Hand-over note after the customer visit

The customer is a specialist maker of sewer inspection gear and sells through dealers. It needs a six-wheeled pipe inspection crawler on a cable, with a camera that turns, tilts and zooms. The dealers repair these machines themselves, so wheels, camera, bearings and seals must change with hand tools and standard parts. Volume is 200 a year.

**Pipes**
- With its wheels off, everything must pass a relined 152 mm pipe, 140 mm clear. Small wheels follow later.
- The wheels supplied now are for 250 mm pipe and up. In 250 mm pipe the camera sits within 10 mm of the pipe's centre.
- Length up to 620 mm, mass up to 25 kg.

**Driving**
- 0.25 m/s on easy runs; 100 N of pull on rough wet concrete for long ones. The crew can choose between them before the run.
- It must roll freely when pushed by hand.

**Camera**
- Endless rotation, at least 120° of tilt each way, both at 30°/s.
- It comes out on site without opening the sealed drive.
- It sends a 512 Hz tone for locating from the street.

**Surroundings and loads**
- IP68 to 35 m of water, 0 to 50 °C.
- 900 N on the cable when a dead crawler is winched out.
- Lowered level on one line, tipped into the pipe by a second; 400 N on each point.

**Existing equipment**
- Surface rack: two separately controlled 60 V drive outputs, each limited to 1.1 A, and 24 V for the camera; 110 W in all at steady load.
- Cable plug: twelve contacts, 18 mm nose, two-pin bayonet.

**Money**
- Factory cost about 8,000 dollars, tooling at most 25,000.

The maker has CNC mills, lathes and a pressure tank. Local firms do casting, moulding, sheet metal, welding, gear cutting, grinding, heat treatment, plating, printing and circuit boards.

---

**What pipe, water and cable ask**

- Water at 35 m presses with 0.345 MPa.
- Pull is limited by grip. At a design mass of 19 kg and a friction of 0.6, it is 19 × 9.81 × 0.6 = 112 N.
- On landing, one wheel may carry all the weight: 25 kg at most, or 250 N.
- The cable pulls 900 N; each lifting point takes 400 N.

**Fitting two pipe sizes**

1. *A narrow hull with wheels on spacers.* Hull, axle ends and camera fit a 132 mm circle, which leaves 4 mm all round in 140 mm. Each 127 mm wheel stands on a 25.5 mm brass spacer and comes off with one M6 screw. The tyres' outer shoulders, 120 mm across and 209 mm apart, touch a 250 mm pipe when its centre is 8.6 mm above the axles. The camera is 12.5 mm above them, so it is 4 mm off centre. Without spacers the crawler would sink, and the camera would be 24 mm low.

2. *Brass for the hull.* Aluminium would take about 3.1 kg off the housing alone and cost 18 N of grip, leaving 94 N. The side plates are brass too, nickel-plated, so they form no strong couple with the housing. The bare aluminium wheel hubs do form one with their brass spacers, and must be anodised.

**Pull and speed from 45 W a side**

3. *One motor a side, lying lengthwise.* The motors are 86 mm long and the dry bay is 62 mm wide, so they can't lie across. They lie behind the gearbox, 24 mm above the axle line.

4. *Two speeds and a free position.* The gearhead gives 2.6 N m at 60 rpm.
   - Low: 20:28 teeth and a 16:32 bevel pair give 21.4 rpm, or 0.14 m/s. Torque is 2.6 × 1.4 × 2 = 7.3 N m, about 6 after losses; two sides could push 189 N, more than grip allows.
   - High: 0.28 m/s, but only about 96 N on the full tread. On the 120 mm shoulders it is 0.26 m/s and 102 N, with nothing to spare.
   - Low alone misses the speed. High alone misses the pull on the full tread, and has only 2 N in hand on the shoulders. A toothed dog slides 6 mm on each layshaft's hexagon, and one bronze fork moves both. The crew turns a sealed stem on top with a screwdriver.

5. *A gear row to the outer axles.* Gears of 48, 56, 48, 56 and 48 teeth, module 1.25, span the 130 mm pitches and turn all wheels the same way. Chains would need tensioners in a pocket 7 mm deep. If one wheel takes the whole peak of 9 N m, the tooth force is 9000/30 = 300 N, or about 145 MPa on 4.1 mm of face. Case-hardened 16MnCr5 endures about 430 MPa, or 300 in the idlers, whose teeth bend both ways.

6. *Short axles on two bearings.* A 16003 and a 6905 stand 15 mm apart. With 250 N on the outer shoulder, the 6905 carries 250 × 68.5/15 = 1.14 kN (rating 4.55) and the 16003 0.89 kN (3.25). A lip seal faces the water, and a V-ring under the spacer's skirt keeps grit off it.

**A camera that lifts out**

7. *A sealed barrel in a flooded bay.* A camera bolted into the dry hull would open the drive at every change. Here a 50.8 mm barrel slides in from the front, a key sets it upright, and its plug seals in a 20 mm bore. One M3 screw frees the lock plate and its pin.

8. *Rotation through a slip ring, tilt motor in the head.* A tilt motor in the barrel would need a shaft through the spindle, whose 12.5 mm bore the slip ring fills.
   - Rotate: 16 rpm × 15/41 = 35°/s; 0.24 × 41/15 = 0.66 N m, about 0.6 after losses.
   - Tilt: 35 rpm × 17/92 = 39°/s; 0.1 × 92/17 = 0.54 N m, about 0.45 after losses.
   - A 0.7 kg head that is 10 mm out of balance needs 0.07 N m. The rest is for seal drag.
   - Tolerance rings slip at 1 N m to spare the teeth. A knock still puts 1 × 15/41 = 0.37 N m on the rotate gearhead, rated 0.24, and 0.18 on the tilt one, whose peak is 0.2. Their makers must confirm that, or the rings must slip sooner.

9. *The locating coil* lies over the camera board, with its axis 28 mm from the rotate motor's, to spare that motor's encoder.

**Water, cable and hooks**

10. *Covers that water presses shut.* Side plates, rear block and head cover have face O-rings. The housing's 4 mm floor spans 62 mm: 0.345 × 62²/(2 × 4²) = 41 MPa, where the cast brass yields at about 80. The side plates are only 2 mm thick over the gears; their stress is still to be worked out.

11. *A swivelling cable end.* A fixed connector would bend the cable at the plug when it runs up the manhole. This one swings 82° each way in two lined bushes: 450/(11.95 × 5) = 7.5 MPa each at 900 N. The plug's nose passes an O-ring in an unbroken bore, and the bayonet slots lie outside it.

12. *Two lifting points.* A 5 mm pin near the centre of mass lowers the crawler level. Over the 24 mm recess, 400 N gives 400 × 24/4/12.3 = 196 MPa. Annealed 316 yields close to that, so the pin is of 17-4 PH stainless, H1025, with a yield of 1000 MPa. A folding lever at the rear takes the second line.

13. *Motor heat.* Gap filler leads it to the bay wall; a 90 °C switch cuts each motor.

**Making 200 a year**

The tooling sum rules out dies for most pieces.
- Housing: sand-cast brass, milled all over. A solid block would weigh 19 kg, for a piece of about 4.6 kg.
- Guards: investment-cast 316. Tyres: nitrile rubber moulded onto aluminium hubs.
- Side plates, covers, cheeks, fork, cradle and gearbox frame: milled from bar or plate.
- Axles, spindle and trunnions: 420 stainless, turned, hardened and ground where seals run.
- Wheel spacers, barrel pieces, swivel and connector shell: turned. Head shell: turned, then milled.
- Gears: turned and hobbed; those of the drive case-hardened.
- Sonde saddle: printed PA12. Lamp gaskets: laser-cut.
- Bought: motors, bevel gears, bearings, seals, slip ring, zoom module, optics, connectors, lifting pins.

**Assembly and cables**

1. Press in inner bearings and idler pins; fit axles and gears; close the side plates.
2. Lay the camera cable along the floor channel. Fit the swivel between its cheeks; its leads pass through both pivots.
3. Lower the gearbox in, push it forward into mesh and screw it down. Fit the distribution board above the motors, where fuses and plugs stay in reach.
4. Close the rear block; add the lever.
5. Hang the head in the fork, build the barrel, plug in its five leads and slide the tube on last. Purge with dry gas.
6. Slide in the camera; fit front cover, lock plate and wheels.

**Check against the brief**

- 140 mm bore, wheels off: met, 132 mm circle. The small wheels are still to be designed.
- 250 mm pipe: met; the wheels need 2 × √(104.5² + 60²) = 241 mm, and the camera is 12.5 − 8.6 = 3.9 mm off centre.
- Length: met, 553 mm with the connector level and the head at its longest.
- Mass: met at 19 kg by design. The heavy brass could bring it near 22 kg, so weigh the first one.
- Speed: met by calculation. In 250 and 300 mm pipe the tyres roll on their 120 mm shoulders: 42/60 × π × 0.12 = 0.264 m/s in high, or 0.255 m/s with 2 mm worn off. Shoulders of 108 mm would give only 0.24 m/s in 250 mm pipe. The speed is to be timed under load.
- Pull: 112 N by calculation; to be tested on wet concrete.
- Rolling by hand: the free position parts the motors from the wheels; the drag of seals and gears is to be tested.
- Camera: endless rotation and 140° of tilt each way are met. The 35 and 39°/s need a seal drag at depth below about 0.53 and 0.38 N m, which is to be tested.
- Camera change: met, with one screw. Dealer service: met for wheels, bearings and seals, with screws, a puller and standard parts, except the 158 and 250 mm face O-rings. AS568 ends at 133 mm for their 1.78 mm cord, so a stock source or joined cord must be settled. The tilt bearings sit behind seal carriers, which a strong bond would lock in for good. So an O-ring seals each carrier, with (18.7 − 15.2)/2 = 1.8 mm of wall left to the shaft seal inside it, and low-strength thread lock only holds it. At 5 MPa that is π × 21 × 1.3 × 5 = 430 N at most, and a puller draws carrier and bearing out together. The fork's arm, 0.5 mm away, keeps the carrier from working out.
- 512 Hz tone: to be tested, since the brass round the coil weakens its field.
- IP68, 35 m and 0 to 50 °C: to be tested.
- Rack and plug: the plug's nose, contact count and bayonet are matched. 2 × 45 + 24 × 0.7 = 107 W at rated load leaves 3 W for losses in the cable, so that limit isn't shown. The buyer must give the cable's resistance and the plug's key and contact layout.
- 900 N on the cable: the strength is to be tested; safe winching of a dead crawler is missed. A crawler that dies in the pipe is still in gear. At 0.5 m/s in low gear its motors turn 3.5 times too fast and give an estimated 193 V, close under the 200 V suppressors. Wheels that roll on their shoulders turn faster: 193 × 127/120 = 204 V. So it must be winched at 0.4 m/s at most in every pipe, which gives 0.8 × 204 = 163 V. The voltage also runs up the cable and can shock the crew, so each motor needs a two-pole relay on the distribution board that parts it from the cable whenever the 24 V is off, and in any case above the rack's 60 V; its rating and its room under the rear block are to be worked out.
- Hanging level, and 400 N on each lifting point: to be tested. If the pin fails, the crawler drops on whoever stands below, so its steel bears 1000/196 = 5.1 times the load. The two nearest M3 screws of its cover take about 240 N each, or 48 MPa, a quarter of even annealed 316's yield.
- Cost: not costed. Bar stock, few castings and bought drives serve it. Quotes must still be held against the 8,000 dollars, and those for housing pattern, guard die and tyre mould against the 25,000.

The tightest bearing is the 608 behind the bevel pinion: about 1 kN at the current limit, against a rating of 1.37 kN.

The model that follows doesn't have the two motor relays yet. They hold up its release, for the crew's safety.

design.py (build123d, millimetres) builds the pieces and their assembly, and ends with product, the parts list, where each made piece names the folder of its shop programs. Its other words: bodies: what moves as one, the first standing still; joins: how the copies of a body hold; joints: a tree, each at 0 in the pose drawn; stops: copies that meet at the end of a range; loops: pins that close a linkage; couples: gears, screws, belts and cables; followers: pushed along until they touch; rolls: how it runs on the floor; cables: drawn only; order: each copy with the way it comes from, and how far; show: about six seconds of the product at work; along: threaded on before the wire is fixed; yearly: how many are made in a year; spec: the ratings, loads, sizes and flows of such a product; drives: what moves each axis; tools: tool points with their payload. Part 1 of 4:

FILE: design.py
"""Six-wheeled sewer inspection crawler with a pan, rotate and zoom camera. It drives toward -y; +x is its left."""

import functools
import math

from build123d import *


# ---- Threads, seals and fits
PITCH = {2: 0.4, 2.5: 0.45, 3: 0.5, 4: 0.7, 5: 0.8, 6: 1, 9.7: 0.907}  # ISO coarse; 9.7 is the 1/8 inch pipe thread
CLEAR = {2: 2.4, 2.5: 2.9, 3: 3.4, 4: 4.5, 6: 6.6}  # ISO 273 medium
CORE = {2: 1.6, 2.5: 2.05, 3: 2.5, 4: 3.3, 5: 4.2, 6: 5, 9.7: 8.8}  # tap drills
FACE_CORD, FACE_GROOVE, FACE_DEPTH = 1.78, 2.4, 1.4  # AS568 face seals, squeezed 21 %
CORD, GROOVE, GROOVE_DEPTH = 1.5, 2, 1.15  # metric O-rings, squeezed 23 %
QUAD_CORD, QUAD_GROOVE, QUAD_DEPTH, QUAD_GAP = 1.78, 2, 1.6, 0.2  # greased X-rings on the camera's shafts, squeezed 10 %: they keep water out and the dry gas in
SLIP = 0.05  # play of a slip fit, taken off the shaft
PRESS, BEARING_PRESS = 0.02, 0.01  # interference of pins and bushes, and of outer rings, taken off the hole
LEAD = 0.3  # lead-in chamfers
FUNNEL, FUNNEL_ANGLE = 1.1, 20  # length and angle of the lead-in that eases an O-ring into its bore (ISO 3601-2)
EDGE_BREAK = 0.25  # square edges that a hand meets are broken so far on the mill; small pieces are tumbled
SLEEVE, SLEEVE_SEAT = (6, 7), 6.9  # PTFE liners of the hollow pivots, and the bores that grip them
BOARD_CORNER = 2  # of circuit boards
THINNING = 0.06  # of a gear tooth, in modules
AXLE_BEARING = (17, 35, 8)  # 16003, in the housing: bore, outside, width
WHEEL_BEARING = (25, 42, 9)  # 6905, in the side plate; the pair bears 1.3 kN on the tread
PINION_BEARING = (8, 22, 7)  # 608
PINION_FIT, END_FLOAT = 0.02, 0.3  # its outer ring slides in the frame and stands off the seat's floor, so the 686 alone locates the layshaft
GEARBOX_BEARING = (8, 16, 5)  # 688
THRUST_BEARING = (6, 13, 5)  # 686
SPINDLE_BEARING = (20, 32, 7)  # 6804
PAN_BEARING = (10, 19, 5)  # 6800
PAN_JOURNAL = PAN_BEARING[0] - 0.02  # its inner ring stands still with the fork, so a trunnion slides in by hand and no force passes the balls
AXLE_SEAL, V_RING = (25, 32, 4), (4, 5.5)  # a lip seal that the water presses shut; height and fitted width of the V-ring that keeps grit from it
CLUTCH = (14.5, 16, 4)  # tolerance rings in both camera gears; they slip at 1 N m, before a knock can break a tooth

# ---- Hull; heights are above the floor
AXLE_Z, AXLE_PITCH = 63.5, 130
AXLES_Y, IDLERS_Y = (-AXLE_PITCH, 0, AXLE_PITCH), (-AXLE_PITCH / 2, AXLE_PITCH / 2)
FRONT, REAR, BELLY, DECK = -167, 180, 21, 106
HALF, SIDE, BOSS_X = 38, 47, 55.5  # half widths over housing, side plates and axle bosses
CHIN = ((FRONT, 40), (-150, BELLY))  # the lower front corner, as (y, z)
BROW = ((-149, DECK), (FRONT, 74))  # the side plates' upper front corner
CAMERA_Z, BARREL_D = 76, 50.8
FLOOR, CORNER = 25, 10  # floor and corner radius of both bays
CRADLE_HALF, CRADLE_Y = 29.5, (-155, -36)  # wet front bay
DRAIN = (48, 96)  # opening under the camera barrel
BAY_HALF, BAY_Y = 31, (-23, 169)  # dry rear bay
PAD_Z, PAD_END, CHANNEL = 35, 20, 20  # seat of the gearbox, and the cable channel through it
WELL_Y = (PAD_END, 154)  # under the motors; behind it a step carries the board's standoff
SEAL_LAND = 2.3  # from a wall to the middle of its seal groove
GREASE_DEPTH, GREASE_ISLANDS = 4.5, (20.5, 8)  # pocket behind the gears, and the radii that it leaves round bearings and idler pins
SHOULDERS_D, SHOULDER_RELIEF = (29, 36), 0.2  # they clear the inner rings of an axle's two bearings
BREAKTHROUGH = 0.5  # a middle axle's bore runs so far past the bay's wall, and opens cleanly into its round corner
SOCKET_D, SOCKET_LEAD = 20, 2.5  # bore for the camera's plug, with a funnel for a camera that hangs nose down
SOCKET_FLAT, SOCKET_LEDGE = 10.5, 2  # the flat of the socket's flange lies on a ledge, which sets its contacts upright
KEY, KEY_R, KEYWAY = (4, 8), 28, 4.4  # a pin under the barrel turns the camera upright before its contacts meet
GEAR_ROOM, NIP_R = (32, 37), 10  # radii of the pocket round axle gears and idlers; radius of the seal between them
GEAR_POCKET_X = HALF + 7
AXLE_BOSS_D, IDLER_BOSS_D, IDLER_BOSS_X, IDLER_CONE = 54, 49, 54.5, 6.5
IDLER_HOLLOW = (14, 38, 52)  # ring pocket in the boss: inside, outside and floor
WHEEL_BEARING_X, BEARING_NOSE = BOSS_X - WHEEL_BEARING[2], (48, 58.5)  # the nose lies under the spacer's skirt
SEAL_NOSE_D, SEAL_X, SEAL_SHOULDER_D = 42, (56.2, 60.2), 29  # the seal's seat, from its shoulder to the face that the V-ring runs on
SIDE_SCREWS = [(way * y, AXLE_Z + up * z) for way in (-1, 1) for y, z in ((29, 31), (101, 31), (146, 36)) for up in (-1, 1)]
SIDE_SCREW_X = SIDE - 3.2
COVER_SCREW_X, COVER_SCREWS_Y, COVER_SCREW_Z = 42.5, (-113, -35, 35), 110.5

# ---- Top covers
SPLIT_Y = 30
COVER_Z, COVER_FLAT, COVER_SLOPE = 124.5, 23.5, 30
BLOCK_Z, BLOCK_FLAT, BLOCK_SLOPE, BLOCK_EDGE = 129, 22.5, 36, 3
RECESS_W, RECESS_Y, RECESS_DEPTH, RECESS_END, RECESS_END_DEPTH = 24, (-106, 2), 3, 22, 14
NOTCHES_Y, NOTCH_W, NOTCH_X, NOTCH_Z = (-98, -8), 8, 24.5, 118.5
LIFTING_PIN = (5, 40)  # one across each end of the recess; the rear one lies over the centre of mass, so the crawler is lowered level
SCALLOP_R, SCALLOP_X, SCALLOP_Y, SCALLOP_Z = 90, 33, -38, 112.5
CORNER_CUT_Y = -150
OVAL = (22, 13)
TONGUE_HALF, TONGUE_Z, TONGUE_SCREWS = 36, 110.5, [(x, -31) for x in (-24, 0, 24)]  # the rear block's tongue under the front cover
LID_SCREWS, LID_SCREW_Z = [(x, 175.7) for x in (-9, 9)], 120.5  # behind the lever's tail
LOCK_X, LOCK_Y, LOCK_Z = (-6, 15, 34), (-157, -148), 116.5
LOCK_CORNERS, LOCK_RELIEF = list(zip(LOCK_X, LOCK_Y)), 3.3  # the plate's two square corners, and the holes that clear them
LOCK_SCREW, LOCK_PIN, LOCK_PIN_Z = (19.5, -153.5), (0, -161.5), (97.5, 121.5)  # the pin holds the camera in
LEVER_HALF, LEVER_Y, LEVER_Z, LEVER_END, LEVER_REST_Z, LEVER_TOP, KNUCKLE_R = 14.5, 59, 120.5, 172, 124, 130.5, 4
EYE, EYE_Y, TAIL_CORNER, LEVER_OPEN = (19, 22), 130, 5, 101
HINGE_POCKET_HALF, HINGE_POCKET_Y, HINGE_Z = 35, (47, 96), 116
EAR_X, EAR_W, EAR_Y, EAR_TAIL_Z, EAR_SCREWS_Y = 23.5, 17, (50, 78, 94), 119, (70, 87)

# ---- Rear cheeks and swivel connector
CHEEK_X, SWIVEL_Y, SWIVEL_Z = 13, 190, 79
CHEEK = [(REAR, 52), (188, 52), (199, 74), (199, 118), (REAR, 128)]
CHEEK_SCREWS, CHEEK_SCREW_Y = [(27, 62), (27, 97)], REAR + 6
LEAD_X, LEAD_D = 26, 7  # the leads' way through cheek and rear wall
PORT_D, PORT_X, PORT_SEAL = 11, SIDE - 4, (5.7, 10, 1)  # seat of the sunk leak-test plug, and its bonded seal
SWIVEL_D, PIVOT_D, PIVOT_END, SWIVEL_FLAT = 19, 12, 22.5, 7
PIVOT_SEAL_D, PIVOT_SEAL_X = 11, 20.5  # a pivot's end is stepped down, so that its O-ring passes the bush untouched
PIVOT_BUSH, PIVOT_BORE = (PIVOT_D, 14, 5), PIVOT_SEAL_D + 0.1  # the bushes take the tether's pull, so the seal's bore carries none
SHELL_NECK_D, SHELL_D, SHELL_END, SHELL_BORE, INSERT_D, INSERT_Z = 22, 25, 42, 8.5, 16, (11, 21)  # twelve-contact bayonet shell
NOSE_BORE, TETHER_SEAL_Z, TETHER_SEAL = 18, 27, 17.5  # the plug's nose goes 6 past an O-ring in this unbroken bore, so a pull can't open the seal
MOUTH_D, MOUTH_Z, MASTER_KEY, INSERT_KEY = 20, 30, (3, 10.9), (2, 8.8)  # width and reach of the keyways that set plug and insert alike
BAYONET_W, BAYONET_DEPTH, BAYONET_TURN, BAYONET_HOOK = 3.4, 8, 5, 1  # the slots lie in the mouth, outside the seal

# ---- Axles and wheels; lengths are distances from the middle plane
ROW_MODULE, AXLE_TEETH, IDLER_TEETH, ROW_X = 1.25, 48, 56, (HALF + 0.5, HALF + 6.5)
GEAR_HEX, GEAR_HUB_D, DRIVE_HEX = 18, 21.5, 10  # hexagons for axle gears, and for bevel wheels and dogs
AXLE_START, MIDDLE_AXLE_START, AXLE_END, AXLE_THREAD = BAY_HALF + 1, 21, 62.5, 11.5  # the ends leave room for the smallest wheels in a relined 152 mm pipe, of 140 bore
AXLE_END_D = AXLE_SEAL[0] - SLIP  # the seal's land and the wheel's pilot; the wheel bearing passes over it untouched
GEAR_HUB_X, AXLE_TEETH_X = (AXLE_START + AXLE_BEARING[2] + SLIP, GEAR_POCKET_X), (AXLE_START + AXLE_BEARING[2] + 0.4, ROW_X[1])
AXLE_COLLAR_D, JOURNAL_X = 28, (WHEEL_BEARING_X - SLIP, BOSS_X - LEAD)  # the collar between gear and wheel bearing, and that bearing's journal
IDLER_PIN, IDLER_BUSH = (7.94, 19.05), (8, 12, 10)  # a 5/16 x 3/4 inch dowel (ASME B18.8.2) leaves running play in the pressed bush's 8 H7 bore (ISO 2795)
IDLER_PIN_X, IDLER_SOCKET, IDLER_SOCKET_X, IDLER_HUB_D = 32.5, 8, 53, 20
DRIVE_PIN, DRIVE_PIN_R, DRIVE_PIN_PROUD, DRIVE_HOLE = (3, 8), 8, 3.3, (3.2, 4)  # two pins in a spacer enter holes in the axle's end
SPACER_D, SPACER_X, SPACER_BORE, SPACER_WEB = 57, (56.5, 82), 41, 70
SPACER_SKIRT = (51, 66)  # bore and floor of the recess that shields the V-ring
SPACER_BOSS_D, SPACER_BOSS_X = 30, SEAL_X[1] + 0.5  # the boss in that recess, which sits on the axle's end and carries the V-ring
WHEEL_D, TYRE_X = 127, (82, 104.5)
TREAD = [(WHEEL_D / 2, TYRE_X[0]), (WHEEL_D / 2, 87), (62, 95.5), (60, TYRE_X[1])]  # it rolls on the outer shoulder in all but the widest pipes
TREAD_GROOVES, TREAD_GROOVE_W, TREAD_GROOVE_DEPTH = 15, 2, 2
HUB_D, HUB_NECK_D, HUB_RIB_D, HUB_RIB_X, HUB_KEY_R = 61, 56, 82, (90.5, 96), 35.5  # the rib keys into the rubber
HUB_SCREW_R, HUB_SCREW_X, WHEEL_SCREW_X = 24.5, 100, 98
WHEEL_TURNS = {-1: (30, 82.5, 67.5), 1: (30, 30, 22.5)}  # degrees, front to rear, of the right and the left wheels
AXLE_TURNS = {-1: (30, 22.5, 67.5), 1: (30, 90, 22.5)}

# ---- Two-speed gearbox; lengths are y
SHAFT_X, SMALL_TEETH, LARGE_TEETH, BOX_MODULE = 15.5, 20, 28, 1
MOTOR_Z = AXLE_Z + BOX_MODULE * (SMALL_TEETH + LARGE_TEETH) / 2
BEVEL_MODULE, PINION_TEETH, WHEEL_TEETH, BEVEL_FACE, BEVEL_PIN_Y = 1.25, 16, 32, 7, 23.2
UPRIGHT_Y, BULKHEAD_Y, PLATE_TOP, FRAME_HALF = (24.9, 33), (64, 70), DECK - 0.3, BAY_HALF - SLIP
TAB_HALF, TAB_Y, TAB_Z, FOOT_Z, FRAME_SCREWS = 20.5, -12, 41, 46, [(x, -5) for x in (-SHAFT_X, SHAFT_X)]
FOOT_HOLES_Z, FOOT_SCREW_X, FOOT_DOWEL_X = 40.5, 12, 24
LOW_Y, HIGH_Y, CLAW, CLAW_R = (33.6, 39.1), (57.9, 63.4), 2.7, (6.6, 8.6)
CLAWS, CLAW_ANGLE, CLAW_POINT = 10, 10.5, 0.55  # the points steer a dog in for 30 degrees in 36, so however the sides stand, a straight nudge lets both in
FREE_BUSH, FREE_SEAT = (9, 12, 6), 8.95
DOG_D, DOG_NECK_D, DOG_L, DOG_GROOVE, DOG_Y, STROKE = 20, 15, 7, 3, 45.5, 6
RAIL_D, RAIL_Z, RAIL_Y, RAIL_FLAT, FORK_Y, FORK_SPINE = 8, 100, (13.5, 71), 5, (40, 51), 8
SELECTOR_Y, SELECTOR_D, SELECTOR_PIN, SELECTOR_BOSS_Z, SELECTOR_TOP = 22, 8, 5, 118, 122.5
COLLAR_D, COLLAR_Z, SELECTOR_SEAL_Z, SELECTOR_MARK = 12, 104.4, 114, (2.3, 0.7)
DISC_D, DISC_Z, DETENT_R, DIMPLE, SELECTOR_TURN = 33, (106.3, 109.5), 13.5, 2.25, 180  # the stem's disc clicks into low, freewheel and high
PLUNGER_D, PLUNGER_L, PLUNGER_BALL, PLUNGER_STROKE = 8, 9, 6, 1.05
SELECTOR_STOP, SELECTOR_STOP_R, SELECTOR_TRACK = (3, 6), 8, 1.6  # a pin in an arc groove of the disc ends the turn
MOTOR_D, MOTOR_GEARHEAD, MOTOR_L, MOTOR_PILOT, MOTOR_PCD, MOTOR_SHAFT = 30, 35, 86, 18, 24, (8, 20)
CUTOUT, CUTOUT_R = (9, 4.5), 10  # a thermal switch on each motor's end cap
MAIN_BOARD, MAIN_BOARD_Y = (36, 104), 114  # it lies over the motors, right under the rear block, on the bulkhead and a standoff
BULKHEAD_HOLES, STANDOFF_AT = [(x, sum(BULKHEAD_Y) / 2) for x in (-14, 14)], (0, 162)
MAIN_BOARD_HOLES = [(x, y - MAIN_BOARD_Y) for x, y in (*BULKHEAD_HOLES, STANDOFF_AT)]
STANDOFF_FLATS, STANDOFF_L, STANDOFF_THREAD = 5.5, 70, 6
STEP_Z = PLATE_TOP - STANDOFF_L
TETHER_PLUGS_Y, MOTOR_PLUG_Y, CAMERA_PLUG_Y = (128, 131), 148, 112  # side-entry headers along the board's edges; the camera's is on the left

# ---- Camera barrel; lengths are y
ROTATE, PAN = 41, 52
NOSE_Y, TUBE_Y, TUBE_D, TUBE_BORE, PLUG_Y = (-169, -131), (-153, -38), BARREL_D - 0.2, 45, (-48, -36.5, -27)
BARREL_SEALS_Y, TUBE_SCREW_Y, TUBE_SINK = (-150, -45), -42, 0.3  # the tube slides on last, over the wired plug; its screws lie outside the seals
SPINDLE_BEARINGS_Y, SPINDLE_FLANGE, SPINDLE_FLANGE_Y, SPINDLE_BORE = (-164, -140), 50, (-174, -170), 12.5
SPINDLE_LAND, SPINDLE_SEAL_Y, SPINDLE_NECK = 22, -166.75, 18
SPINDLE_SCREWS = [(a, u) for a in (-8, 8) for u in (-19.5, 19.5)]
ROTATE_MODULE, SPINDLE_TEETH, ROTATE_TEETH, ROTATE_GEARS_Y = 0.5, 41, 15, (-125, -120)
ROTATE_MOTOR_R = ROTATE_MODULE * (SPINDLE_TEETH + ROTATE_TEETH) / 2
MOTOR_PLATE_Y, PLATE_SCREW_R, PLATE_SLOT = (-117.5, -115), 19.2, 17
SLIP_RING_L, STUB_D, GROMMET_D = 24, 5, 11  # the slip ring's plug passes the grommet's hole
HALL, HALL_FLAT, HALL_R, INDEX, INDEX_Y, INDEX_SINK = (4, 14), 1.6, 13.3, (3, 1.5), -127.6, 1  # a magnet on the spindle itself meets the Hall switch when the camera is upright
TIE_X, TIE_W, TIE_GRIP = 18, 6.35, 8.5
BONDED_SEAL = (3.05, 6.35, 1.2)  # a steel ring with a rubber lip, under the screws that pass through the plug
CAMERA_BOARD, CAMERA_BOARD_Y, CAMERA_BOARD_HOLES = (42.4, 64), -81.5, (2 * TIE_X, 44)
INLET_PLUG, RING_PLUG, SERVO_PLUG = (-8.5, 26), (4.5, -11.5), (7.8, 26)  # side-entry JST GH headers under the board, open toward its middle
HOME_PLUG, SONDE_PLUG = (-9, -28.2), (-11, -21.45)  # upright ones on top
SERVO_D, SERVO_SHAFT_D, SERVO_FLAT, SERVO_BOSS, SERVO_HOLES = 16, 3, 1, 6, 11
ROTATE_MOTOR_L, ROTATE_SHAFT, PAN_MOTOR_L, PAN_SHAFT = (20, 20, 5), 10, (14, 17, 4), 7  # lengths of gearhead, motor and encoder, and of the shaft
PLUG_BORE, PLUG_INSERT_D, PLUG_PINS, PLUG_KEY, PLUG_INSERT_Y = 10, 13, 8, (2, 6), (-42.5, -33.5)  # the pins end 2 inside the plug's rim
SONDE, SONDE_Y, SONDE_R = (14, 22), -72.5, 14.4  # the coil lies over the board, 28 from the rotate motor's axis, where its field leaves the encoder alone
SADDLE_W, SADDLE_FOOT, SADDLE_ARCH, SADDLE_WALL, SADDLE_TOP = 6, (5.6, 2), 2.4, 1.35, 14.7  # heights are above the board
SADDLE_HOLES = [(x, CAMERA_BOARD_Y - SONDE_Y) for x in (-TIE_X, TIE_X)]  # on the board

# ---- Camera fork: x along the pan axis, y along the barrel, z across
PAN_Y, PAN_RANGE = -267.5, 140
BASE_Y, BASE_HALF, BASE_EDGE, BASE_HEEL, FORK_CORNER = (-213, -172), 35, 3, 7, 6.5
ARM_X, ARM_HALF, ARM_END, ARM_PAD_X, ARM_PAD_HALF = (31.5, 36), 32, -291, 39, 14
WINDOW_Y, WINDOW_HALF = (-207, -182), 15  # wire room through the base
GUARD_R, GUARD_Y, GUARD_NOSE_X, GUARD_WALL, GUARD_ROOM_HALF = 51, (-310, -284, -190, -173), 32, 2.5, 17
GUARD_SCREWS, GUARD_SCREW_X = [(y, u) for y in (-279, -239.5, -200) for u in (-24.5, 24.5)], 39.7
GUARD_SEAL_Y, GUARD_SEAL_HALF = (-286.5, -178.5), 19.5
VALVE_AT, VALVE_Z = (-8, -194), 31
TRUNNION_D, TRUNNION_FLANGE, TRUNNION_SCREW_R, TRUNNION_HEX, STOP_R, STOP_D = 12, (26, 2.5), 9.3, 8, 14, 4
TRUNNION_SEAL_X, TRUNNION_TIP, PAN_CLIP = 35.5, 15.3, (6, 12, 0.7)  # DIN 6799: groove, outside, thickness
PAN_MAGNET, PAN_MAGNET_AT = (6, 3), (15, -9)  # in the wires' arm, from the pan axis; the head's Hall switch meets it when it looks ahead
HEAD_PLUG, HEAD_PLUG_FLAT, HEAD_PLUG_X = (5.6, 22), 2.4, -9.5  # joins the head's leads to the slip ring's, and passes the hollow trunnion

# ---- Camera head: x along the pan axis, z along the lens
HEAD_R, HEAD_HALF, HEAD_Z, HEAD_BACK = 48.5, 31, (-20, 20, 31), (38, -36)
FINS_Z, FIN_GROOVE = (5, 9, 13), 1.5
CAVITY, CAVITY_Z, LENS_HOLE = (43, 76), 16, 27
BLOCK_HALF, LENS_PLATE, LENS_OPENING, LENS_SCREWS, GLASS = 24, (61, 45, 5), 31, (52.6, 37.4), (35, 3)
HEAD_SCREWS, HEAD_COUNTERBORE = (55, 36), 5.3  # of the back cover, where a key passes the fork's base; counterbores to DIN 974
LAMP_R, LAMP_EDGE, LAMP_H, OPTIC_D = 45.5, 25.3, 7, 15
OPTIC_BEAD, OPTIC_BORE, OPTIC_SEAL_Z, OPTIC_SEAT_Z = 0.3, 13.4, (3.1, 5), 5.6  # an O-ring seals each optic; a bead of silicone round its rim keeps it in
LAMP_WAY, LAMP_WIRE, LAMP_SEAL = 5, 0.8, (5.7, 3)  # the hole for a lamp's wires, and the rubber seal that is squeezed into it
LED_BOARD, LED_BOARD_Y, LED_PADS_X, LED_ROOM_Z, OPTIC_FOOT = (33, 6.6, 1), 34.5, 1.2, 1.8, (9.6, 2.2)  # the board's pocket, and the narrow end of an optic's hole
LAMP_GASKET, LAMP_RIM, GASKET_INSET = (1.5, 1.2), 0.8, 1.4  # the gasket free and squeezed; the bezel's rim comes down on the head and sets the squeeze
OPTICS, LAMP_SCREWS, LAMP_HOLE = [(x, LED_BOARD_Y) for x in (-11.8, 11.8)], [(-24.4, 32), (24.4, 32), (0, 41)], (0, 28.3)
PAN_MODULE, PAN_TEETH, PAN_PINION_TEETH, PAN_GEAR_X, PAN_PINION_X = 0.5, 92, 17, (17.2, 21.2), (17, 21)
PAN_MOTOR_R = PAN_MODULE * (PAN_TEETH + PAN_PINION_TEETH) / 2
PAN_BEARING_X, LUG_X, CRADLE_Z, PAN_GEAR_ROOM = 22.5, (14, 16.7), 11.5, (22, 24)
GLAND_D, GLAND_X = 21, (27.7, HEAD_HALF)  # the rings that carry the pan seals
ZOOM, ZOOM_SCREWS, CRADLE_SCREWS = (30, 35, 42), (23, 28), [(x, -20.6) for x in (-6, 6)]

X, Y, Z = Vector(1, 0, 0), Vector(0, 1, 0), Vector(0, 0, 1)
LOW = (Align.CENTER, Align.CENTER, Align.MIN)


# ======== Features that many pieces share


def at(point, way):
    """The place at a point whose z runs along way."""
    return Plane(origin=point, z_dir=way).location


def facing(way, points):
    return Locations(*[at(point, way) for point in points])


def polar(radius, degrees):
    return radius * math.cos(math.radians(degrees)), radius * math.sin(math.radians(degrees))


def grid(size):
    return [(a * size[0] / 2, b * size[1] / 2) for a in (-1, 1) for b in (-1, 1)]


def spun(points):
    return Solid.revolve(Face(Wire.make_polygon([(r, 0, z) for r, z in points])), 360, Axis.Z)


class Turned(BasePartObject):
    """A stepped round along z from start: (diameter, end) for each step outside and in the bore. Edges that face an end are chamfered."""

    def __init__(self, start, *steps, bore=(), edge=LEAD, mode=Mode.ADD):
        outside, inside, z = [], [], start
        for k, (d, end) in enumerate(steps):
            low, high = max([0, *(s[0] for s in steps[:k])]), max([0, *(s[0] for s in steps[k + 1:])])
            a, b = (edge * (d - other > 4 * edge and end - z > 2 * edge) for other in (low, high))
            outside += [(d / 2 - a, z), (d / 2, z + a), (d / 2, end - b), (d / 2 - b, end)]
            z = end
        z = start
        for k, (d, end) in enumerate(bore or [(0, steps[-1][1])]):
            a, b = edge * (d > 0 and k == 0), edge * (d > 0 and k == len(bore) - 1)
            inside += [(d / 2 + a, z), (d / 2, z + a), (d / 2, end - b), (d / 2 + b, end)]
            z = end
        super().__init__(spun(dict.fromkeys(outside + inside[::-1])), mode=mode)


class Drilled(BasePartObject):
    """A stepped hole down from its place: (diameter, depth) for each step, with a 90 degree lead-in or countersink."""

    def __init__(self, *steps, lead=0):
        points, depth = [(0, 0), (steps[0][0] / 2 + lead, 0)], lead
        for d, end in steps:
            points += [(d / 2, -depth), (d / 2, -end)]
            depth = end
        super().__init__(spun(dict.fromkeys([*points, (0, -depth)])), mode=Mode.SUBTRACT)


class Tapped(Drilled):
    """A blind thread, drilled a little over 1.5 pitches deeper."""

    def __init__(self, d, depth):
        super().__init__((d, depth), (CORE[d], depth + round(1.5 * PITCH[d] + 0.15, 1)))


class Countersunk(Drilled):
    """Clearance for an ISO 10642 screw."""

    def __init__(self, d, depth):
        super().__init__((CLEAR[d], depth), lead=(2.24 * d + 0.1 - CLEAR[d]) / 2)


class Funnel(BasePartObject):
    """The lead-in for an O-ring, down from its place at the mouth of a bore of d."""

    def __init__(self, d):
        mouth = d / 2 + FUNNEL * math.tan(math.radians(FUNNEL_ANGLE))
        super().__init__(spun([(0, 0), (mouth, 0), (d / 2, -FUNNEL), (0, -FUNNEL)]), mode=Mode.SUBTRACT)


class Slab(BasePartObject):
    """A block between two x, y and z, with round upright corners."""

    def __init__(self, x, y, z, radius=0, mode=Mode.ADD):
        x, y = (sorted((-v, v) if isinstance(v, (int, float)) else v) for v in (x, y))
        base = Face(Wire.make_polygon([(x[0], y[0], min(z)), (x[1], y[0], min(z)), (x[1], y[1], min(z)), (x[0], y[1], min(z))]))
        super().__init__(Solid.extrude(base.fillet_2d(radius, base.vertices()) if radius else base, (0, 0, abs(z[1] - z[0]))), mode=mode)


def flank(module, teeth, addendum=1.0):
    """(radius, half angle) up one involute flank, 20 degrees."""
    pitch = module * teeth / 2
    base, root, tip = pitch * math.cos(math.radians(20)), pitch - 1.25 * module, pitch + addendum * module
    unwound = lambda r: math.tan(a := math.acos(min(base / r, 1))) - a
    half = (math.pi / 2 - THINNING) / teeth + unwound(pitch)
    return [(r, half - unwound(r)) for r in (root + (tip - root) * k / 6 for k in range(7))]


def toothed(side, teeth, z=0, turn=0):
    """The outline through one flank repeated all round, with a tooth on x."""
    spot = lambda r, a: Vector(r * math.cos(a), r * math.sin(a), z)
    edges, step = [], 2 * math.pi / teeth
    for a in (step * (k + turn) for k in range(teeth)):
        up, down = [spot(r, a - h) for r, h in side], [spot(r, a + h) for r, h in side[::-1]]
        edges += [Edge.make_spline(up), Edge.make_three_point_arc(up[-1], spot(side[-1][0], a), down[0]), Edge.make_spline(down),
                  Edge.make_three_point_arc(down[-1], spot(side[0][0], a + step / 2), spot(side[0][0], a + step - side[0][1]))]
    return Wire(edges)


class Teeth(BasePartObject):
    def __init__(self, module, teeth, z):
        super().__init__(Solid.extrude(Face(toothed(flank(module, teeth), teeth, z[0])), (0, 0, z[1] - z[0])))


class BevelTeeth(BasePartObject):
    """A straight bevel gear whose cones meet at the origin, with its back at z = back."""

    def __init__(self, teeth, mate, back, turn=0):
        cone, r, h = math.atan(teeth / mate), BEVEL_MODULE * teeth / 2, BEVEL_MODULE * mate / 2
        heel = lambda out: (r + out * math.cos(cone), h - out * math.sin(cone))
        side = [(heel(rho - r / math.cos(cone)), a / math.cos(cone)) for rho, a in flank(BEVEL_MODULE, teeth / math.cos(cone), 1.15)]
        fan = Solid.make_loft([toothed([(p[0] / p[1] * z, a) for p, a in side], teeth, z, turn) for z in (h / 3, back + 1)], ruled=True)
        toe = lambda out: tuple(v * (1 - BEVEL_FACE / math.hypot(r, h)) for v in heel(out))
        root, tip = -1.5 * BEVEL_MODULE, BEVEL_MODULE
        super().__init__(fan & spun([(0, toe(root)[1]), toe(root), toe(tip), heel(tip), heel((h - back) / math.sin(cone)), (0, back)]))


class Hexagon(BasePartObject):
    def __init__(self, flats, z, mode=Mode.ADD):
        corners = [(*polar(flats / math.sqrt(3), 60 * k), z[0]) for k in range(6)]
        super().__init__(Solid.extrude(Face(Wire.make_polygon(corners)), (0, 0, z[1] - z[0])), mode=mode)


def meshed(turn, teeth, mate, toward):
    """How far a gear is turned that lies in that direction from one with a tooth at turn."""
    return toward + 180 + 180 / mate - (turn - toward) * teeth / mate


def seat(bearing, tight=BEARING_PRESS):
    """The diameter and depth of the bore that takes a bearing or bush."""
    return bearing[1] - tight, bearing[2]


def seal_root(d):
    return d - 2 * GROOVE_DEPTH


def grooved(d, z, end):
    """The steps of a slip-fit spigot in a bore of d, with an O-ring groove about z."""
    return (d - SLIP, z - GROOVE / 2), (seal_root(d), z + GROOVE / 2), (d - SLIP, end)


def quad_bore(shaft, z, end):
    """The steps of a bore that clears a shaft, with an X-ring's groove about z."""
    return (shaft + QUAD_GAP, z - QUAD_GROOVE / 2), (shaft + 2 * QUAD_DEPTH, z + QUAD_GROOVE / 2), (shaft + QUAD_GAP, end)


def arc_track(radius, start, sweep, width):
    """The groove in which a stop pin runs."""
    with BuildSketch() as track:
        with BuildLine(mode=Mode.PRIVATE) as middle:
            CenterArc((0, 0), radius, start, sweep)
        SlotArc(middle.wire(), width)
    return track.sketch


def band(area, width):
    """The strip of that width along the rim of a sketch."""
    with BuildSketch() as strip:
        add(area)
        offset(amount=width / 2)
        add(Face(area.face().outer_wire().offset_2d(-width / 2)), mode=Mode.SUBTRACT)
    return strip.sketch


def rounded(half, y, radius):
    with BuildSketch() as area:
        with Locations((0, sum(y) / 2)):
            RectangleRounded(2 * half, abs(y[1] - y[0]), radius)
    return area.sketch


@functools.cache
def gear_row(grow):
    """The outline round one side's five gears, as (y, z)."""
    with BuildSketch() as row:
        for places, radius in zip((AXLES_Y, IDLERS_Y), GEAR_ROOM):
            with Locations(*[(y, AXLE_Z) for y in places]):
                Circle(radius + grow)
        fillet([v for v in row.vertices() if abs(v.Y - AXLE_Z) > 1], NIP_R + SEAL_LAND - grow)
    return row.sketch


def bay_seal():
    return rounded(BAY_HALF + SEAL_LAND, (BAY_Y[0] - SEAL_LAND, BAY_Y[1] + SEAL_LAND), CORNER + SEAL_LAND)


def guard_seal():
    return rounded(GUARD_SEAL_HALF, GUARD_SEAL_Y, 8)


def head_seal():
    return rounded(CAVITY[0] / 2 + SEAL_LAND, (-CAVITY[1] / 2 - SEAL_LAND, CAVITY[1] / 2 + SEAL_LAND), 5 + SEAL_LAND)


def arm_plane(side, x):
    """A fork arm's outer face, with the sketch's y along the barrel."""
    return Plane(origin=(side * x, 0, 0), x_dir=(0, 0, -side), z_dir=(side, 0, 0))


def roof(top, flat, slope):
    """The covers' section as (x, z): upright sides, two slopes and a flat top."""
    eaves = top - (SIDE - flat) * math.tan(math.radians(slope))
    return [(-SIDE, DECK), (SIDE, DECK), (SIDE, eaves), (flat, top), (-flat, top), (-SIDE, eaves)]


# ======== Hull


def make_housing():
    with BuildPart() as housing:
        with BuildSketch(Plane.YZ):
            Polygon((REAR, BELLY), (REAR, DECK), (FRONT, DECK), *CHIN, align=None)
        extrude(amount=HALF, both=True)
        Slab(CRADLE_HALF, CRADLE_Y, (CHIN[0][1], DECK), CORNER, Mode.SUBTRACT)
        Slab(CRADLE_HALF, (CHIN[1][0] + 4, CRADLE_Y[1]), (FLOOR, DECK), CORNER, Mode.SUBTRACT)
        with Locations((0, sum(CRADLE_Y) / 2)):
            Slab(DRAIN[0] / 2, DRAIN[1] / 2, (BELLY, FLOOR), CORNER, Mode.SUBTRACT)
        Slab(BAY_HALF, BAY_Y, (CAMERA_Z - SOCKET_FLAT, DECK), CORNER, Mode.SUBTRACT)
        Slab(BAY_HALF, (BAY_Y[0] + SOCKET_LEDGE, BAY_Y[1]), (STEP_Z, DECK), CORNER, Mode.SUBTRACT)
        Slab(BAY_HALF, (BAY_Y[0] + SOCKET_LEDGE, WELL_Y[1]), (PAD_Z, DECK), CORNER, Mode.SUBTRACT)
        for side in (-1, 1):  # the bay's front corners, on both sides of the ledge
            Slab((side * 4, side * BAY_HALF), (BAY_Y[0], PAD_END), (PAD_Z, DECK), CORNER, Mode.SUBTRACT)
        Slab(BAY_HALF, WELL_Y, (FLOOR, DECK), CORNER, Mode.SUBTRACT)
        with BuildSketch(Plane.XY.offset(FLOOR)):
            with Locations((0, (BAY_Y[0] + SOCKET_LEDGE + WELL_Y[1]) / 2)):
                SlotOverall(WELL_Y[1] - BAY_Y[0] - SOCKET_LEDGE, CHANNEL, rotation=90)
        extrude(amount=PAD_Z - FLOOR, mode=Mode.SUBTRACT)
        extrude(Plane.XY.offset(DECK) * band(bay_seal(), FACE_GROOVE), FACE_DEPTH, -Z, mode=Mode.SUBTRACT)
        with facing(Z, [(*p, DECK) for p in TONGUE_SCREWS + LID_SCREWS]):
            Tapped(3, 7)
        with facing(Z, [(*p, PAD_Z) for p in FRAME_SCREWS]):
            Tapped(4, 7.5)
        with facing(Z, [(*STANDOFF_AT, STEP_Z)]):
            Tapped(3, STANDOFF_THREAD + 1)
        with facing(Z, [(*LOCK_PIN, DECK)]):
            Drilled((5.1, DECK - CAMERA_Z), lead=LEAD)
        for side in (-1, 1):
            face = side * HALF
            with BuildSketch(Plane.YZ.offset(face)):
                add(gear_row(-0.5))
                for places, radius in zip((AXLES_Y, IDLERS_Y), GREASE_ISLANDS):
                    with Locations(*[(y, AXLE_Z) for y in places]):
                        Circle(radius, mode=Mode.SUBTRACT)
            extrude(amount=-side * GREASE_DEPTH, mode=Mode.SUBTRACT)
            for y in AXLES_Y:  # only the middle axle passes the wall
                with facing(side * X, [(face, y, AXLE_Z)]):
                    Drilled((seat(AXLE_BEARING)[0], HALF - AXLE_START), (SHOULDERS_D[0], HALF - AXLE_START + SHOULDER_RELIEF if y else HALF - BAY_HALF + BREAKTHROUGH), lead=LEAD)
            with facing(side * X, [(face, y, AXLE_Z) for y in IDLERS_Y]):
                Drilled((IDLER_PIN[0] - PRESS, HALF - IDLER_PIN_X), lead=LEAD)
            with facing(side * X, [(face, *p) for p in SIDE_SCREWS]):
                Tapped(3, 5)
        with facing(-Y, [(0, FRONT, CAMERA_Z)]):
            Drilled((BARREL_D, CRADLE_Y[0] + 3 - FRONT), lead=1)
        with facing(-Y, [(0, CRADLE_Y[1], CAMERA_Z)]):
            Drilled((SOCKET_D, BAY_Y[0] - CRADLE_Y[1]), lead=SOCKET_LEAD)
        with BuildSketch(Plane.XZ.offset(-FRONT)):
            with Locations((0, CAMERA_Z - KEY_R + KEY[1] / 2)):
                SlotCenterToCenter(KEY[1], KEYWAY, rotation=90)
        extrude(amount=FRONT - LOCK_PIN[1] - KEYWAY / 2, mode=Mode.SUBTRACT)
        with facing(Y, [(side * x, REAR, z) for side in (-1, 1) for x, z in CHEEK_SCREWS]):
            Tapped(4, 7.5)
        with facing(Y, [(side * LEAD_X, REAR, SWIVEL_Z) for side in (-1, 1)]):
            Drilled((LEAD_D, REAR - BAY_Y[1] + CORNER), lead=LEAD)
    return housing.part


@functools.cache
def make_left_side_plate():
    with BuildPart() as plate:
        with BuildSketch(Plane.YZ.offset(HALF)):
            Polygon((REAR, BELLY), (REAR, DECK), *BROW, *CHIN, align=None)
        extrude(amount=SIDE - HALF)
        with facing(X, [(0, y, AXLE_Z) for y in AXLES_Y]):
            Turned(HALF, (AXLE_BOSS_D, BOSS_X), BEARING_NOSE, (SEAL_NOSE_D, SEAL_X[1]), edge=1)
        with facing(X, [(0, y, AXLE_Z) for y in IDLERS_Y]):
            Turned(HALF, (IDLER_BOSS_D, IDLER_BOSS_X - IDLER_CONE), edge=0)
        with facing(X, [(IDLER_BOSS_X - IDLER_CONE, y, AXLE_Z) for y in IDLERS_Y]):
            Cone(IDLER_BOSS_D / 2, IDLER_BOSS_D / 2 - IDLER_CONE * math.tan(math.radians(30)), IDLER_CONE, align=LOW)
        extrude(Plane.YZ.offset(HALF) * gear_row(0), GEAR_POCKET_X - HALF, X, mode=Mode.SUBTRACT)
        extrude(Plane.YZ.offset(HALF) * band(gear_row(SEAL_LAND), FACE_GROOVE), FACE_DEPTH, X, mode=Mode.SUBTRACT)
        with facing(-X, [(GEAR_POCKET_X, y, AXLE_Z) for y in AXLES_Y]):
            Drilled((seat(WHEEL_BEARING)[0], BOSS_X - GEAR_POCKET_X), (SHOULDERS_D[1], BOSS_X + SHOULDER_RELIEF - GEAR_POCKET_X), (SEAL_SHOULDER_D, SEAL_X[1] - GEAR_POCKET_X), lead=LEAD)
        with facing(X, [(SEAL_X[1], y, AXLE_Z) for y in AXLES_Y]):
            Drilled((AXLE_SEAL[1], SEAL_X[1] - SEAL_X[0]), lead=LEAD)
        with facing(X, [(0, y, AXLE_Z) for y in IDLERS_Y]):
            Turned(GEAR_POCKET_X, IDLER_HOLLOW[1:], bore=[IDLER_HOLLOW[::2]], edge=0, mode=Mode.SUBTRACT)
        with facing(-X, [(GEAR_POCKET_X, y, AXLE_Z) for y in IDLERS_Y]):
            Drilled((IDLER_HOLLOW[1], ROW_X[0] + IDLER_BUSH[2] + 0.2 - GEAR_POCKET_X), (IDLER_SOCKET, IDLER_SOCKET_X - GEAR_POCKET_X))
        with facing(X, [(SIDE, *p) for p in SIDE_SCREWS]):
            Drilled((6, SIDE - SIDE_SCREW_X), (CLEAR[3], SIDE - HALF))
        with facing(Z, [(COVER_SCREW_X, y, DECK) for y in COVER_SCREWS_Y]):
            Tapped(3, 7)
    return plate.part


def make_right_side_plate():
    with BuildPart() as plate:
        mirror(make_left_side_plate(), Plane.YZ)
    return plate.part


def lock_outline(play):
    """The lock plate's L, seen from above; it runs out through the cover's front."""
    with BuildSketch() as outline:
        left, step, right = LOCK_X[0] - play, LOCK_X[1] - play, LOCK_X[2] + play
        Polygon((left, FRONT), (right, FRONT), (right, LOCK_Y[1] + play), (step, LOCK_Y[1] + play), (step, LOCK_Y[0] + play), (left, LOCK_Y[0] + play), align=None)
        fillet([v for v in outline.vertices() if v.Y > FRONT + 1 and min(math.dist((v.X, v.Y), p) for p in LOCK_CORNERS) > 1], 2.5)
    return outline.sketch


def make_front_cover():
    with BuildPart() as cover:
        with BuildSketch(Plane.XZ.offset(-SPLIT_Y + 0.2)):
            Polygon(*roof(COVER_Z, COVER_FLAT, COVER_SLOPE), align=None)
        extrude(amount=SPLIT_Y - 0.2 - FRONT)
        for side in (-1, 1):
            Slab((side * HALF, side * 2 * SIDE), (2 * FRONT, CORNER_CUT_Y), (DECK, COVER_Z), 3.5, Mode.SUBTRACT)
        Slab(RECESS_W / 2, RECESS_Y, (COVER_Z - RECESS_DEPTH, COVER_Z), 2.5, Mode.SUBTRACT)
        for end, way in zip(RECESS_Y, (1, -1)):
            Slab(RECESS_W / 2, (end, end + way * RECESS_END), (COVER_Z - RECESS_END_DEPTH, COVER_Z), 2.5, Mode.SUBTRACT)
        with BuildSketch(Plane.YZ.offset(-NOTCH_X)):
            with Locations(*[(y, COVER_Z) for y in NOTCHES_Y]):
                SlotCenterToCenter(2 * (COVER_Z - NOTCH_Z), NOTCH_W, rotation=90)
        extrude(amount=NOTCH_X - SIDE, mode=Mode.SUBTRACT)
        with facing(-X, [(-NOTCH_X, y, NOTCH_Z) for y in NOTCHES_Y]):
            Drilled((LIFTING_PIN[0] - PRESS, NOTCH_X + LIFTING_PIN[1] / 2 + 0.6), lead=LEAD)
        with Locations((SCALLOP_X + SCALLOP_R, SCALLOP_Y, SCALLOP_Z)):
            Cylinder(SCALLOP_R, COVER_Z - SCALLOP_Z, align=LOW, mode=Mode.SUBTRACT)
        extrude(Plane.XY.offset(LOCK_Z) * lock_outline(0.1), COVER_Z - LOCK_Z, Z, mode=Mode.SUBTRACT)
        with facing(Z, [(*p, COVER_Z) for p in LOCK_CORNERS]):
            Drilled((LOCK_RELIEF, COVER_Z - LOCK_Z))
        with BuildSketch(Plane.XY.offset(DECK)):
            with Locations((0, SELECTOR_Y)):
                SlotOverall(*OVAL)
        extrude(amount=COVER_Z - DECK, mode=Mode.SUBTRACT)
        Slab(TONGUE_HALF + 3, (CRADLE_Y[1] - 0.5, 2 * SPLIT_Y), (DECK, TONGUE_Z + 0.3), 6.5, Mode.SUBTRACT)  # room for the tongue
        Slab(22, (RECESS_Y[1] + 1.5, 2 * SPLIT_Y), (DECK, SELECTOR_BOSS_Z + 2), 6.5, Mode.SUBTRACT)  # room for the selector's boss
        for y in ((LOCK_Y[1] + 3, RECESS_Y[0] - 2), (RECESS_Y[0] + RECESS_END + 2, RECESS_Y[1] - RECESS_END - 2)):  # hollows beside the lifting pins' wells
            Slab(TONGUE_HALF, y, (DECK, TONGUE_Z + 0.3), 6.5, Mode.SUBTRACT)
            Slab(29, y, (DECK, COVER_Z - RECESS_DEPTH - 3), 6.5, Mode.SUBTRACT)
        Slab(22, (LOCK_Y[1] + 3, RECESS_Y[0] - 2), (DECK, COVER_Z - 3), 6.5, Mode.SUBTRACT)
        with facing(Z, [(side * COVER_SCREW_X, y, COVER_Z) for side in (-1, 1) for y in COVER_SCREWS_Y[:2]]):
            Drilled((6.5, COVER_Z - COVER_SCREW_Z), (CLEAR[3], COVER_Z - DECK))
        with facing(Z, [(*LOCK_SCREW, LOCK_Z)]):
            Drilled((3, LOCK_Z - DECK))
        with facing(Z, [(*LOCK_PIN, LOCK_Z)]):
            Drilled((5.1, LOCK_Z - DECK))
    return cover.part


def make_lock_plate():
    with BuildPart() as plate:
        extrude(Plane.XY.offset(LOCK_Z) * lock_outline(0), COVER_Z - LOCK_Z, Z)
        with BuildSketch(Plane.XZ):
            Polygon(*roof(COVER_Z, COVER_FLAT, COVER_SLOPE), align=None)
        extrude(amount=-FRONT, mode=Mode.INTERSECT)
        with facing(Z, [(*LOCK_SCREW, COVER_Z)]):
            Countersunk(3, COVER_Z - LOCK_Z)
        with facing(-Z, [(*LOCK_PIN, LOCK_Z)]):
            Drilled((5 - PRESS, LOCK_PIN_Z[1] - LOCK_Z + 0.6), lead=LEAD)
    return plate.part

def make_rear_block():
    with BuildPart() as block:
        with BuildSketch(Plane.XZ.offset(-REAR)):
            Polygon(*roof(BLOCK_Z, BLOCK_FLAT, BLOCK_SLOPE), align=None)
        extrude(amount=REAR - SPLIT_Y)
        chamfer([edge for edge in block.faces().sort_by(Axis.Y)[0].edges() if edge.center().Z > TONGUE_Z], BLOCK_EDGE)
        for half, front, top, corner in ((TONGUE_HALF, CRADLE_Y[1], TONGUE_Z, 6.5), (DISC_D / 2 + 2.5, RECESS_Y[1] + 2, SELECTOR_BOSS_Z, 15)):  # the tongue and the selector's boss
            with BuildSketch(Plane.XY.offset(DECK)) as tongue:
                edge = [(half, front), (half, SPLIT_Y), (half + 4, SPLIT_Y), (half + 4, SPLIT_Y + 1)]
                Polygon(*edge, *[(-x, y) for x, y in edge[::-1]], align=None)
                fillet([v for v in tongue.vertices() if abs(v.X) < half + 1 and v.Y > front + 1], 3.3)
                fillet(tongue.vertices().group_by(Axis.Y)[0], corner)
            extrude(amount=top - DECK)
        Slab(HINGE_POCKET_HALF, HINGE_POCKET_Y, (HINGE_Z, BLOCK_Z), 3.5, Mode.SUBTRACT)
        Slab(LEVER_HALF + 1, (LEVER_Y, REAR), (LEVER_REST_Z, BLOCK_Z), mode=Mode.SUBTRACT)
        Slab(19, (SPLIT_Y, BAY_Y[1] - 2), (DECK, DISC_Z[1]), 6.5, Mode.SUBTRACT)  # room for the shift fork, and hollows
        Slab(19, (FORK_Y[0] + 2, BAY_Y[1] - 2), (DECK, HINGE_Z - 3.5), 6.5, Mode.SUBTRACT)
        Slab(BAY_HALF - 1, (HINGE_POCKET_Y[1] + 2, BAY_Y[1] - 2), (DECK, LEVER_REST_Z - 4), CORNER, Mode.SUBTRACT)
        with Locations((0, EYE_Y)):  # room for the hook, in a boss that hangs into the hollow
            Slab(LEVER_HALF, EYE[1] / 2 + 6, (HINGE_Z - 1, LEVER_REST_Z), 5.5)
            Slab(LEVER_HALF - 2, EYE[1] / 2 + 4, (HINGE_Z + 1, BLOCK_Z), 3.5, Mode.SUBTRACT)
        with facing(-Z, [(0, SELECTOR_Y, DECK)]):
            Drilled((DISC_D + 1, DISC_Z[1] - DECK))
        for y, d, depth in ((0, SELECTOR_D, SELECTOR_BOSS_Z - DISC_Z[1]), (DETENT_R, PLUNGER_D - PRESS, PLUNGER_L), (-SELECTOR_STOP_R, SELECTOR_STOP[0] - PRESS, SELECTOR_STOP[1] - 0.8)):
            with facing(-Z, [(0, SELECTOR_Y + y, DISC_Z[1])]):
                Drilled((d, depth), lead=LEAD)
        with facing(Z, [(*p, TONGUE_Z) for p in TONGUE_SCREWS]):
            Countersunk(3, TONGUE_Z - DECK)
        with facing(Z, [(*p, LEVER_REST_Z) for p in LID_SCREWS]):
            Drilled((6, LEVER_REST_Z - LID_SCREW_Z), (CLEAR[3], LEVER_REST_Z - DECK))
        with facing(Z, [(side * COVER_SCREW_X, COVER_SCREWS_Y[2], BLOCK_Z) for side in (-1, 1)]):
            Drilled((6.5, BLOCK_Z - COVER_SCREW_Z), (CLEAR[3], BLOCK_Z - DECK))
        with facing(Z, [(side * EAR_X, y, HINGE_Z) for side in (-1, 1) for y in EAR_SCREWS_Y]):
            Tapped(3, 6)
    return block.part


def make_lifting_lever():
    # A second line in this lever's eye lifts the tail, to tip the crawler into the pipe's mouth
    with BuildPart() as lever:
        with BuildSketch(Plane.YZ) as side:
            Polygon((LEVER_Y, LEVER_Z - KNUCKLE_R), (LEVER_Y + 6, LEVER_Z - KNUCKLE_R), (LEVER_Y + 18, LEVER_REST_Z), (LEVER_END, LEVER_REST_Z),
                    (LEVER_END, LEVER_TOP), (LEVER_Y + 6, LEVER_TOP), (LEVER_Y + 4, LEVER_TOP - 2), (LEVER_Y + 4, LEVER_Z + KNUCKLE_R), (LEVER_Y, LEVER_Z + KNUCKLE_R), align=None)
            fillet([v for v in side.vertices() if (round(v.X), round(v.Y, 1)) in ((LEVER_Y + 18, LEVER_REST_Z), (LEVER_Y + 4, LEVER_Z + KNUCKLE_R))], 3.3)
            with Locations((LEVER_Y, LEVER_Z)):
                Circle(KNUCKLE_R)
                Circle((4 - PRESS) / 2, mode=Mode.SUBTRACT)
        extrude(amount=LEVER_HALF, both=True)
        chamfer(lever.edges().filter_by(Axis.Z).group_by(Axis.Y)[-1], TAIL_CORNER)
        with Locations((0, EYE_Y)):
            Slab(EYE[0] / 2, EYE[1] / 2, (LEVER_REST_Z, LEVER_TOP), 5, Mode.SUBTRACT)
    return lever.part


def make_hinge_ear():
    with BuildPart() as ear:
        Slab(EAR_W / 2, EAR_Y[::2], (HINGE_Z, LEVER_Z + KNUCKLE_R), 2)
        Slab(EAR_W, EAR_Y[1:], (EAR_TAIL_Z, BLOCK_Z), mode=Mode.SUBTRACT)
        with facing(Z, [(0, y, BLOCK_Z) for y in EAR_SCREWS_Y]):
            Drilled((6, BLOCK_Z - EAR_TAIL_Z), (CLEAR[3], BLOCK_Z - HINGE_Z))
        with facing(X, [(EAR_W / 2, LEVER_Y, LEVER_Z)]):
            Drilled((4.1, EAR_W))
    return ear.part


@functools.cache
def make_left_cheek():
    with BuildPart() as cheek:
        with BuildSketch(Plane.YZ.offset(CHEEK_X)):
            Polygon(*CHEEK, align=None)
        extrude(amount=SIDE - CHEEK_X)
        with BuildSketch(Plane.XZ.offset(-REAR)):
            Polygon(*roof(BLOCK_Z, BLOCK_FLAT, BLOCK_SLOPE)[2:4], (SIDE, BLOCK_Z), align=None)
        extrude(amount=-SIDE, mode=Mode.SUBTRACT)
        with facing(-X, [(CHEEK_X, SWIVEL_Y, SWIVEL_Z)]):
            Drilled(seat(PIVOT_BUSH, PRESS), (PIVOT_BORE, LEAD_X + LEAD_D - CHEEK_X), (5, PORT_X - CHEEK_X), (PORT_D, SIDE - CHEEK_X), lead=0.5)
        with facing(-X, [(CHEEK_X + PIVOT_BUSH[2], SWIVEL_Y, SWIVEL_Z)]):
            Funnel(PIVOT_BORE)
        with facing(-Y, [(LEAD_X, REAR, SWIVEL_Z)]):
            Drilled((LEAD_D, SWIVEL_Y - REAR))
            Turned(-GROOVE_DEPTH, (9 + 2 * GROOVE, 0), bore=[(9, 0)], edge=0, mode=Mode.SUBTRACT)
        with facing(Y, [(x, CHEEK[2][0], z) for x, z in CHEEK_SCREWS]):
            Drilled((8, CHEEK[2][0] - CHEEK_SCREW_Y), (CLEAR[4], CHEEK[2][0] - REAR))
    return cheek.part


def make_right_cheek():
    with BuildPart() as cheek:
        mirror(make_left_cheek(), Plane.YZ)
    return cheek.part


def make_swivel():
    """Along z; the connector shell stands on its flat, toward x."""
    shoulder, journal = CHEEK_X - 0.1, CHEEK_X + PIVOT_BUSH[2]
    with BuildPart() as swivel:
        Turned(-PIVOT_END, *grooved(PIVOT_SEAL_D, -PIVOT_SEAL_X, -journal), (PIVOT_D - SLIP, -shoulder), (SWIVEL_D, shoulder),
               (PIVOT_D - SLIP, journal), *grooved(PIVOT_SEAL_D, PIVOT_SEAL_X, PIVOT_END), bore=[(SLEEVE_SEAT, PIVOT_END)])
        chamfer([e for e in swivel.edges().filter_by(GeomType.CIRCLE) if abs(abs(e.arc_center.Z) - journal) < 0.01 and 2 * e.radius > PIVOT_SEAL_D], LEAD)
        Slab((SWIVEL_FLAT, SWIVEL_D), SWIVEL_D, (-CHEEK_X, CHEEK_X), mode=Mode.SUBTRACT)
        with facing(X, [(SWIVEL_FLAT, 0, 0)]):
            Drilled((11, SWIVEL_FLAT - 3), (SHELL_BORE, SWIVEL_FLAT))
    return swivel.part


def make_connector_shell():
    with BuildPart() as shell:
        Turned(3.2, (11 - SLIP, SWIVEL_FLAT), (SHELL_NECK_D, INSERT_Z[1]), (SHELL_D, SHELL_END),
               bore=[(SHELL_BORE, INSERT_Z[0]), (INSERT_D, INSERT_Z[1]), (NOSE_BORE, MOUTH_Z), (MOUTH_D, SHELL_END)])
        with facing(Z, [(0, 0, MOUTH_Z)]):
            Drilled((NOSE_BORE, MOUTH_Z - TETHER_SEAL_Z - GROOVE / 2), (NOSE_BORE + 2 * GROOVE_DEPTH, MOUTH_Z - TETHER_SEAL_Z + GROOVE / 2), lead=0.5)
        Slab((0, INSERT_KEY[1]), INSERT_KEY[0] / 2, (INSERT_Z[1] - 4, INSERT_Z[1]), mode=Mode.SUBTRACT)
        Slab((0, MASTER_KEY[1]), MASTER_KEY[0] / 2, (MOUTH_Z, SHELL_END), mode=Mode.SUBTRACT)  # the plug's key enters long before its contacts
        for way in (1, -1):  # two bayonet slots. A pull draws the plug back by a hook's depth, onto its coupling ring's shoulder; the ring's pins then bear it on the hooks' ends
            with BuildSketch(Plane(origin=(0, 0, SHELL_END), x_dir=(-way, 0, 0), z_dir=(0, way, 0))):
                with Locations((-BAYONET_TURN / 2, 0)):
                    SlotCenterToCenter(2 * BAYONET_DEPTH, BAYONET_W, rotation=90)
                with Locations((0, -BAYONET_DEPTH)):
                    SlotCenterToCenter(BAYONET_TURN, BAYONET_W)
                with Locations((BAYONET_TURN / 2, BAYONET_HOOK / 2 - BAYONET_DEPTH)):
                    SlotCenterToCenter(BAYONET_HOOK, BAYONET_W, rotation=90)
            extrude(amount=SHELL_D, mode=Mode.SUBTRACT)
    return shell.part


# ======== Axles and wheels, along z


def axle(middle):
    """The axle gear goes onto the large hexagon from the inner end, up to the collar; the wheel sits on the outer end. Journals and seal land are hardened and ground."""
    d, inner = AXLE_BEARING[0], [(DRIVE_HEX - SLIP, MIDDLE_AXLE_START + 1.3), (9.6, MIDDLE_AXLE_START + 2.4), (DRIVE_HEX - 2 * SLIP, AXLE_START)] * middle
    with BuildPart() as shaft:
        Turned(MIDDLE_AXLE_START if middle else AXLE_START, *inner, (d, GEAR_HUB_X[1]), (AXLE_COLLAR_D, JOURNAL_X[0]), (WHEEL_BEARING[0], JOURNAL_X[1]), (AXLE_END_D, AXLE_END))
        Hexagon(GEAR_HEX - 2 * SLIP, GEAR_HUB_X)
        if middle:  # seat of the bevel wheel
            Slab(d, d, (MIDDLE_AXLE_START + 2.4, AXLE_START), mode=Mode.SUBTRACT)
            Hexagon(DRIVE_HEX - 2 * SLIP, (MIDDLE_AXLE_START + 2.4, AXLE_START))
        with facing(Z, [(0, 0, AXLE_END)]):
            Tapped(6, AXLE_THREAD)
        with facing(Z, [(0, way * DRIVE_PIN_R, AXLE_END) for way in (-1, 1)]):
            Drilled(DRIVE_HOLE, lead=LEAD)
    return shaft.part


def make_axle():
    return axle(False)


def make_middle_axle():
    return axle(True)


def make_axle_gear():
    with BuildPart() as gear:
        Teeth(ROW_MODULE, AXLE_TEETH, AXLE_TEETH_X)
        Turned(GEAR_HUB_X[0], (GEAR_HUB_D, GEAR_HUB_X[1]), edge=0)
        Hexagon(GEAR_HEX, GEAR_HUB_X, Mode.SUBTRACT)
        with facing(Z, [(*polar(19, 45 * k), ROW_X[1]) for k in range(8)]):
            Drilled((11, ROW_X[1] - ROW_X[0]))
    return gear.part


def make_idler_gear():
    with BuildPart() as gear:
        Teeth(ROW_MODULE, IDLER_TEETH, ROW_X)
        Turned(ROW_X[0], (IDLER_HUB_D, ROW_X[0] + IDLER_BUSH[2] - 0.3))
        with facing(Z, [(0, 0, ROW_X[0] + IDLER_BUSH[2] - 0.3)]):
            Drilled(seat(IDLER_BUSH, PRESS), lead=LEAD)
        with facing(Z, [(*polar(21, 60 * k), ROW_X[1]) for k in range(6)]):
            Drilled((16, ROW_X[1] - ROW_X[0]))
    return gear.part


def make_wheel_spacer():
    with BuildPart() as spacer:
        Turned(SPACER_X[0], (SPACER_D, SPACER_X[1]), bore=[SPACER_SKIRT, (CLEAR[6], SPACER_WEB), (SPACER_BORE, SPACER_X[1])], edge=0.5)
        Turned(SPACER_BOSS_X, (SPACER_BOSS_D, SPACER_SKIRT[1] + 1), bore=[(AXLE_SEAL[0], AXLE_END), (CLEAR[6], SPACER_SKIRT[1] + 1)])
        with facing(-Z, [(0, way * DRIVE_PIN_R, AXLE_END) for way in (-1, 1)]):
            Drilled((DRIVE_PIN[0] - PRESS, SPACER_WEB - AXLE_END), lead=LEAD)
        with facing(Z, [(*polar(HUB_SCREW_R, 120 * k), SPACER_X[1]) for k in range(3)]):
            Tapped(4, 8.5)
    return spacer.part


def hub_blank():
    with BuildPart() as blank:
        Turned(TYRE_X[0], (HUB_NECK_D, HUB_RIB_X[0]), (HUB_RIB_D, HUB_RIB_X[1]), (HUB_D, TYRE_X[1]), edge=0)
        with facing(Z, [(*polar(HUB_KEY_R, 60 * k + 30), HUB_RIB_X[1]) for k in range(6)]):
            Drilled((6, HUB_RIB_X[1] - HUB_RIB_X[0]))
    return blank.part
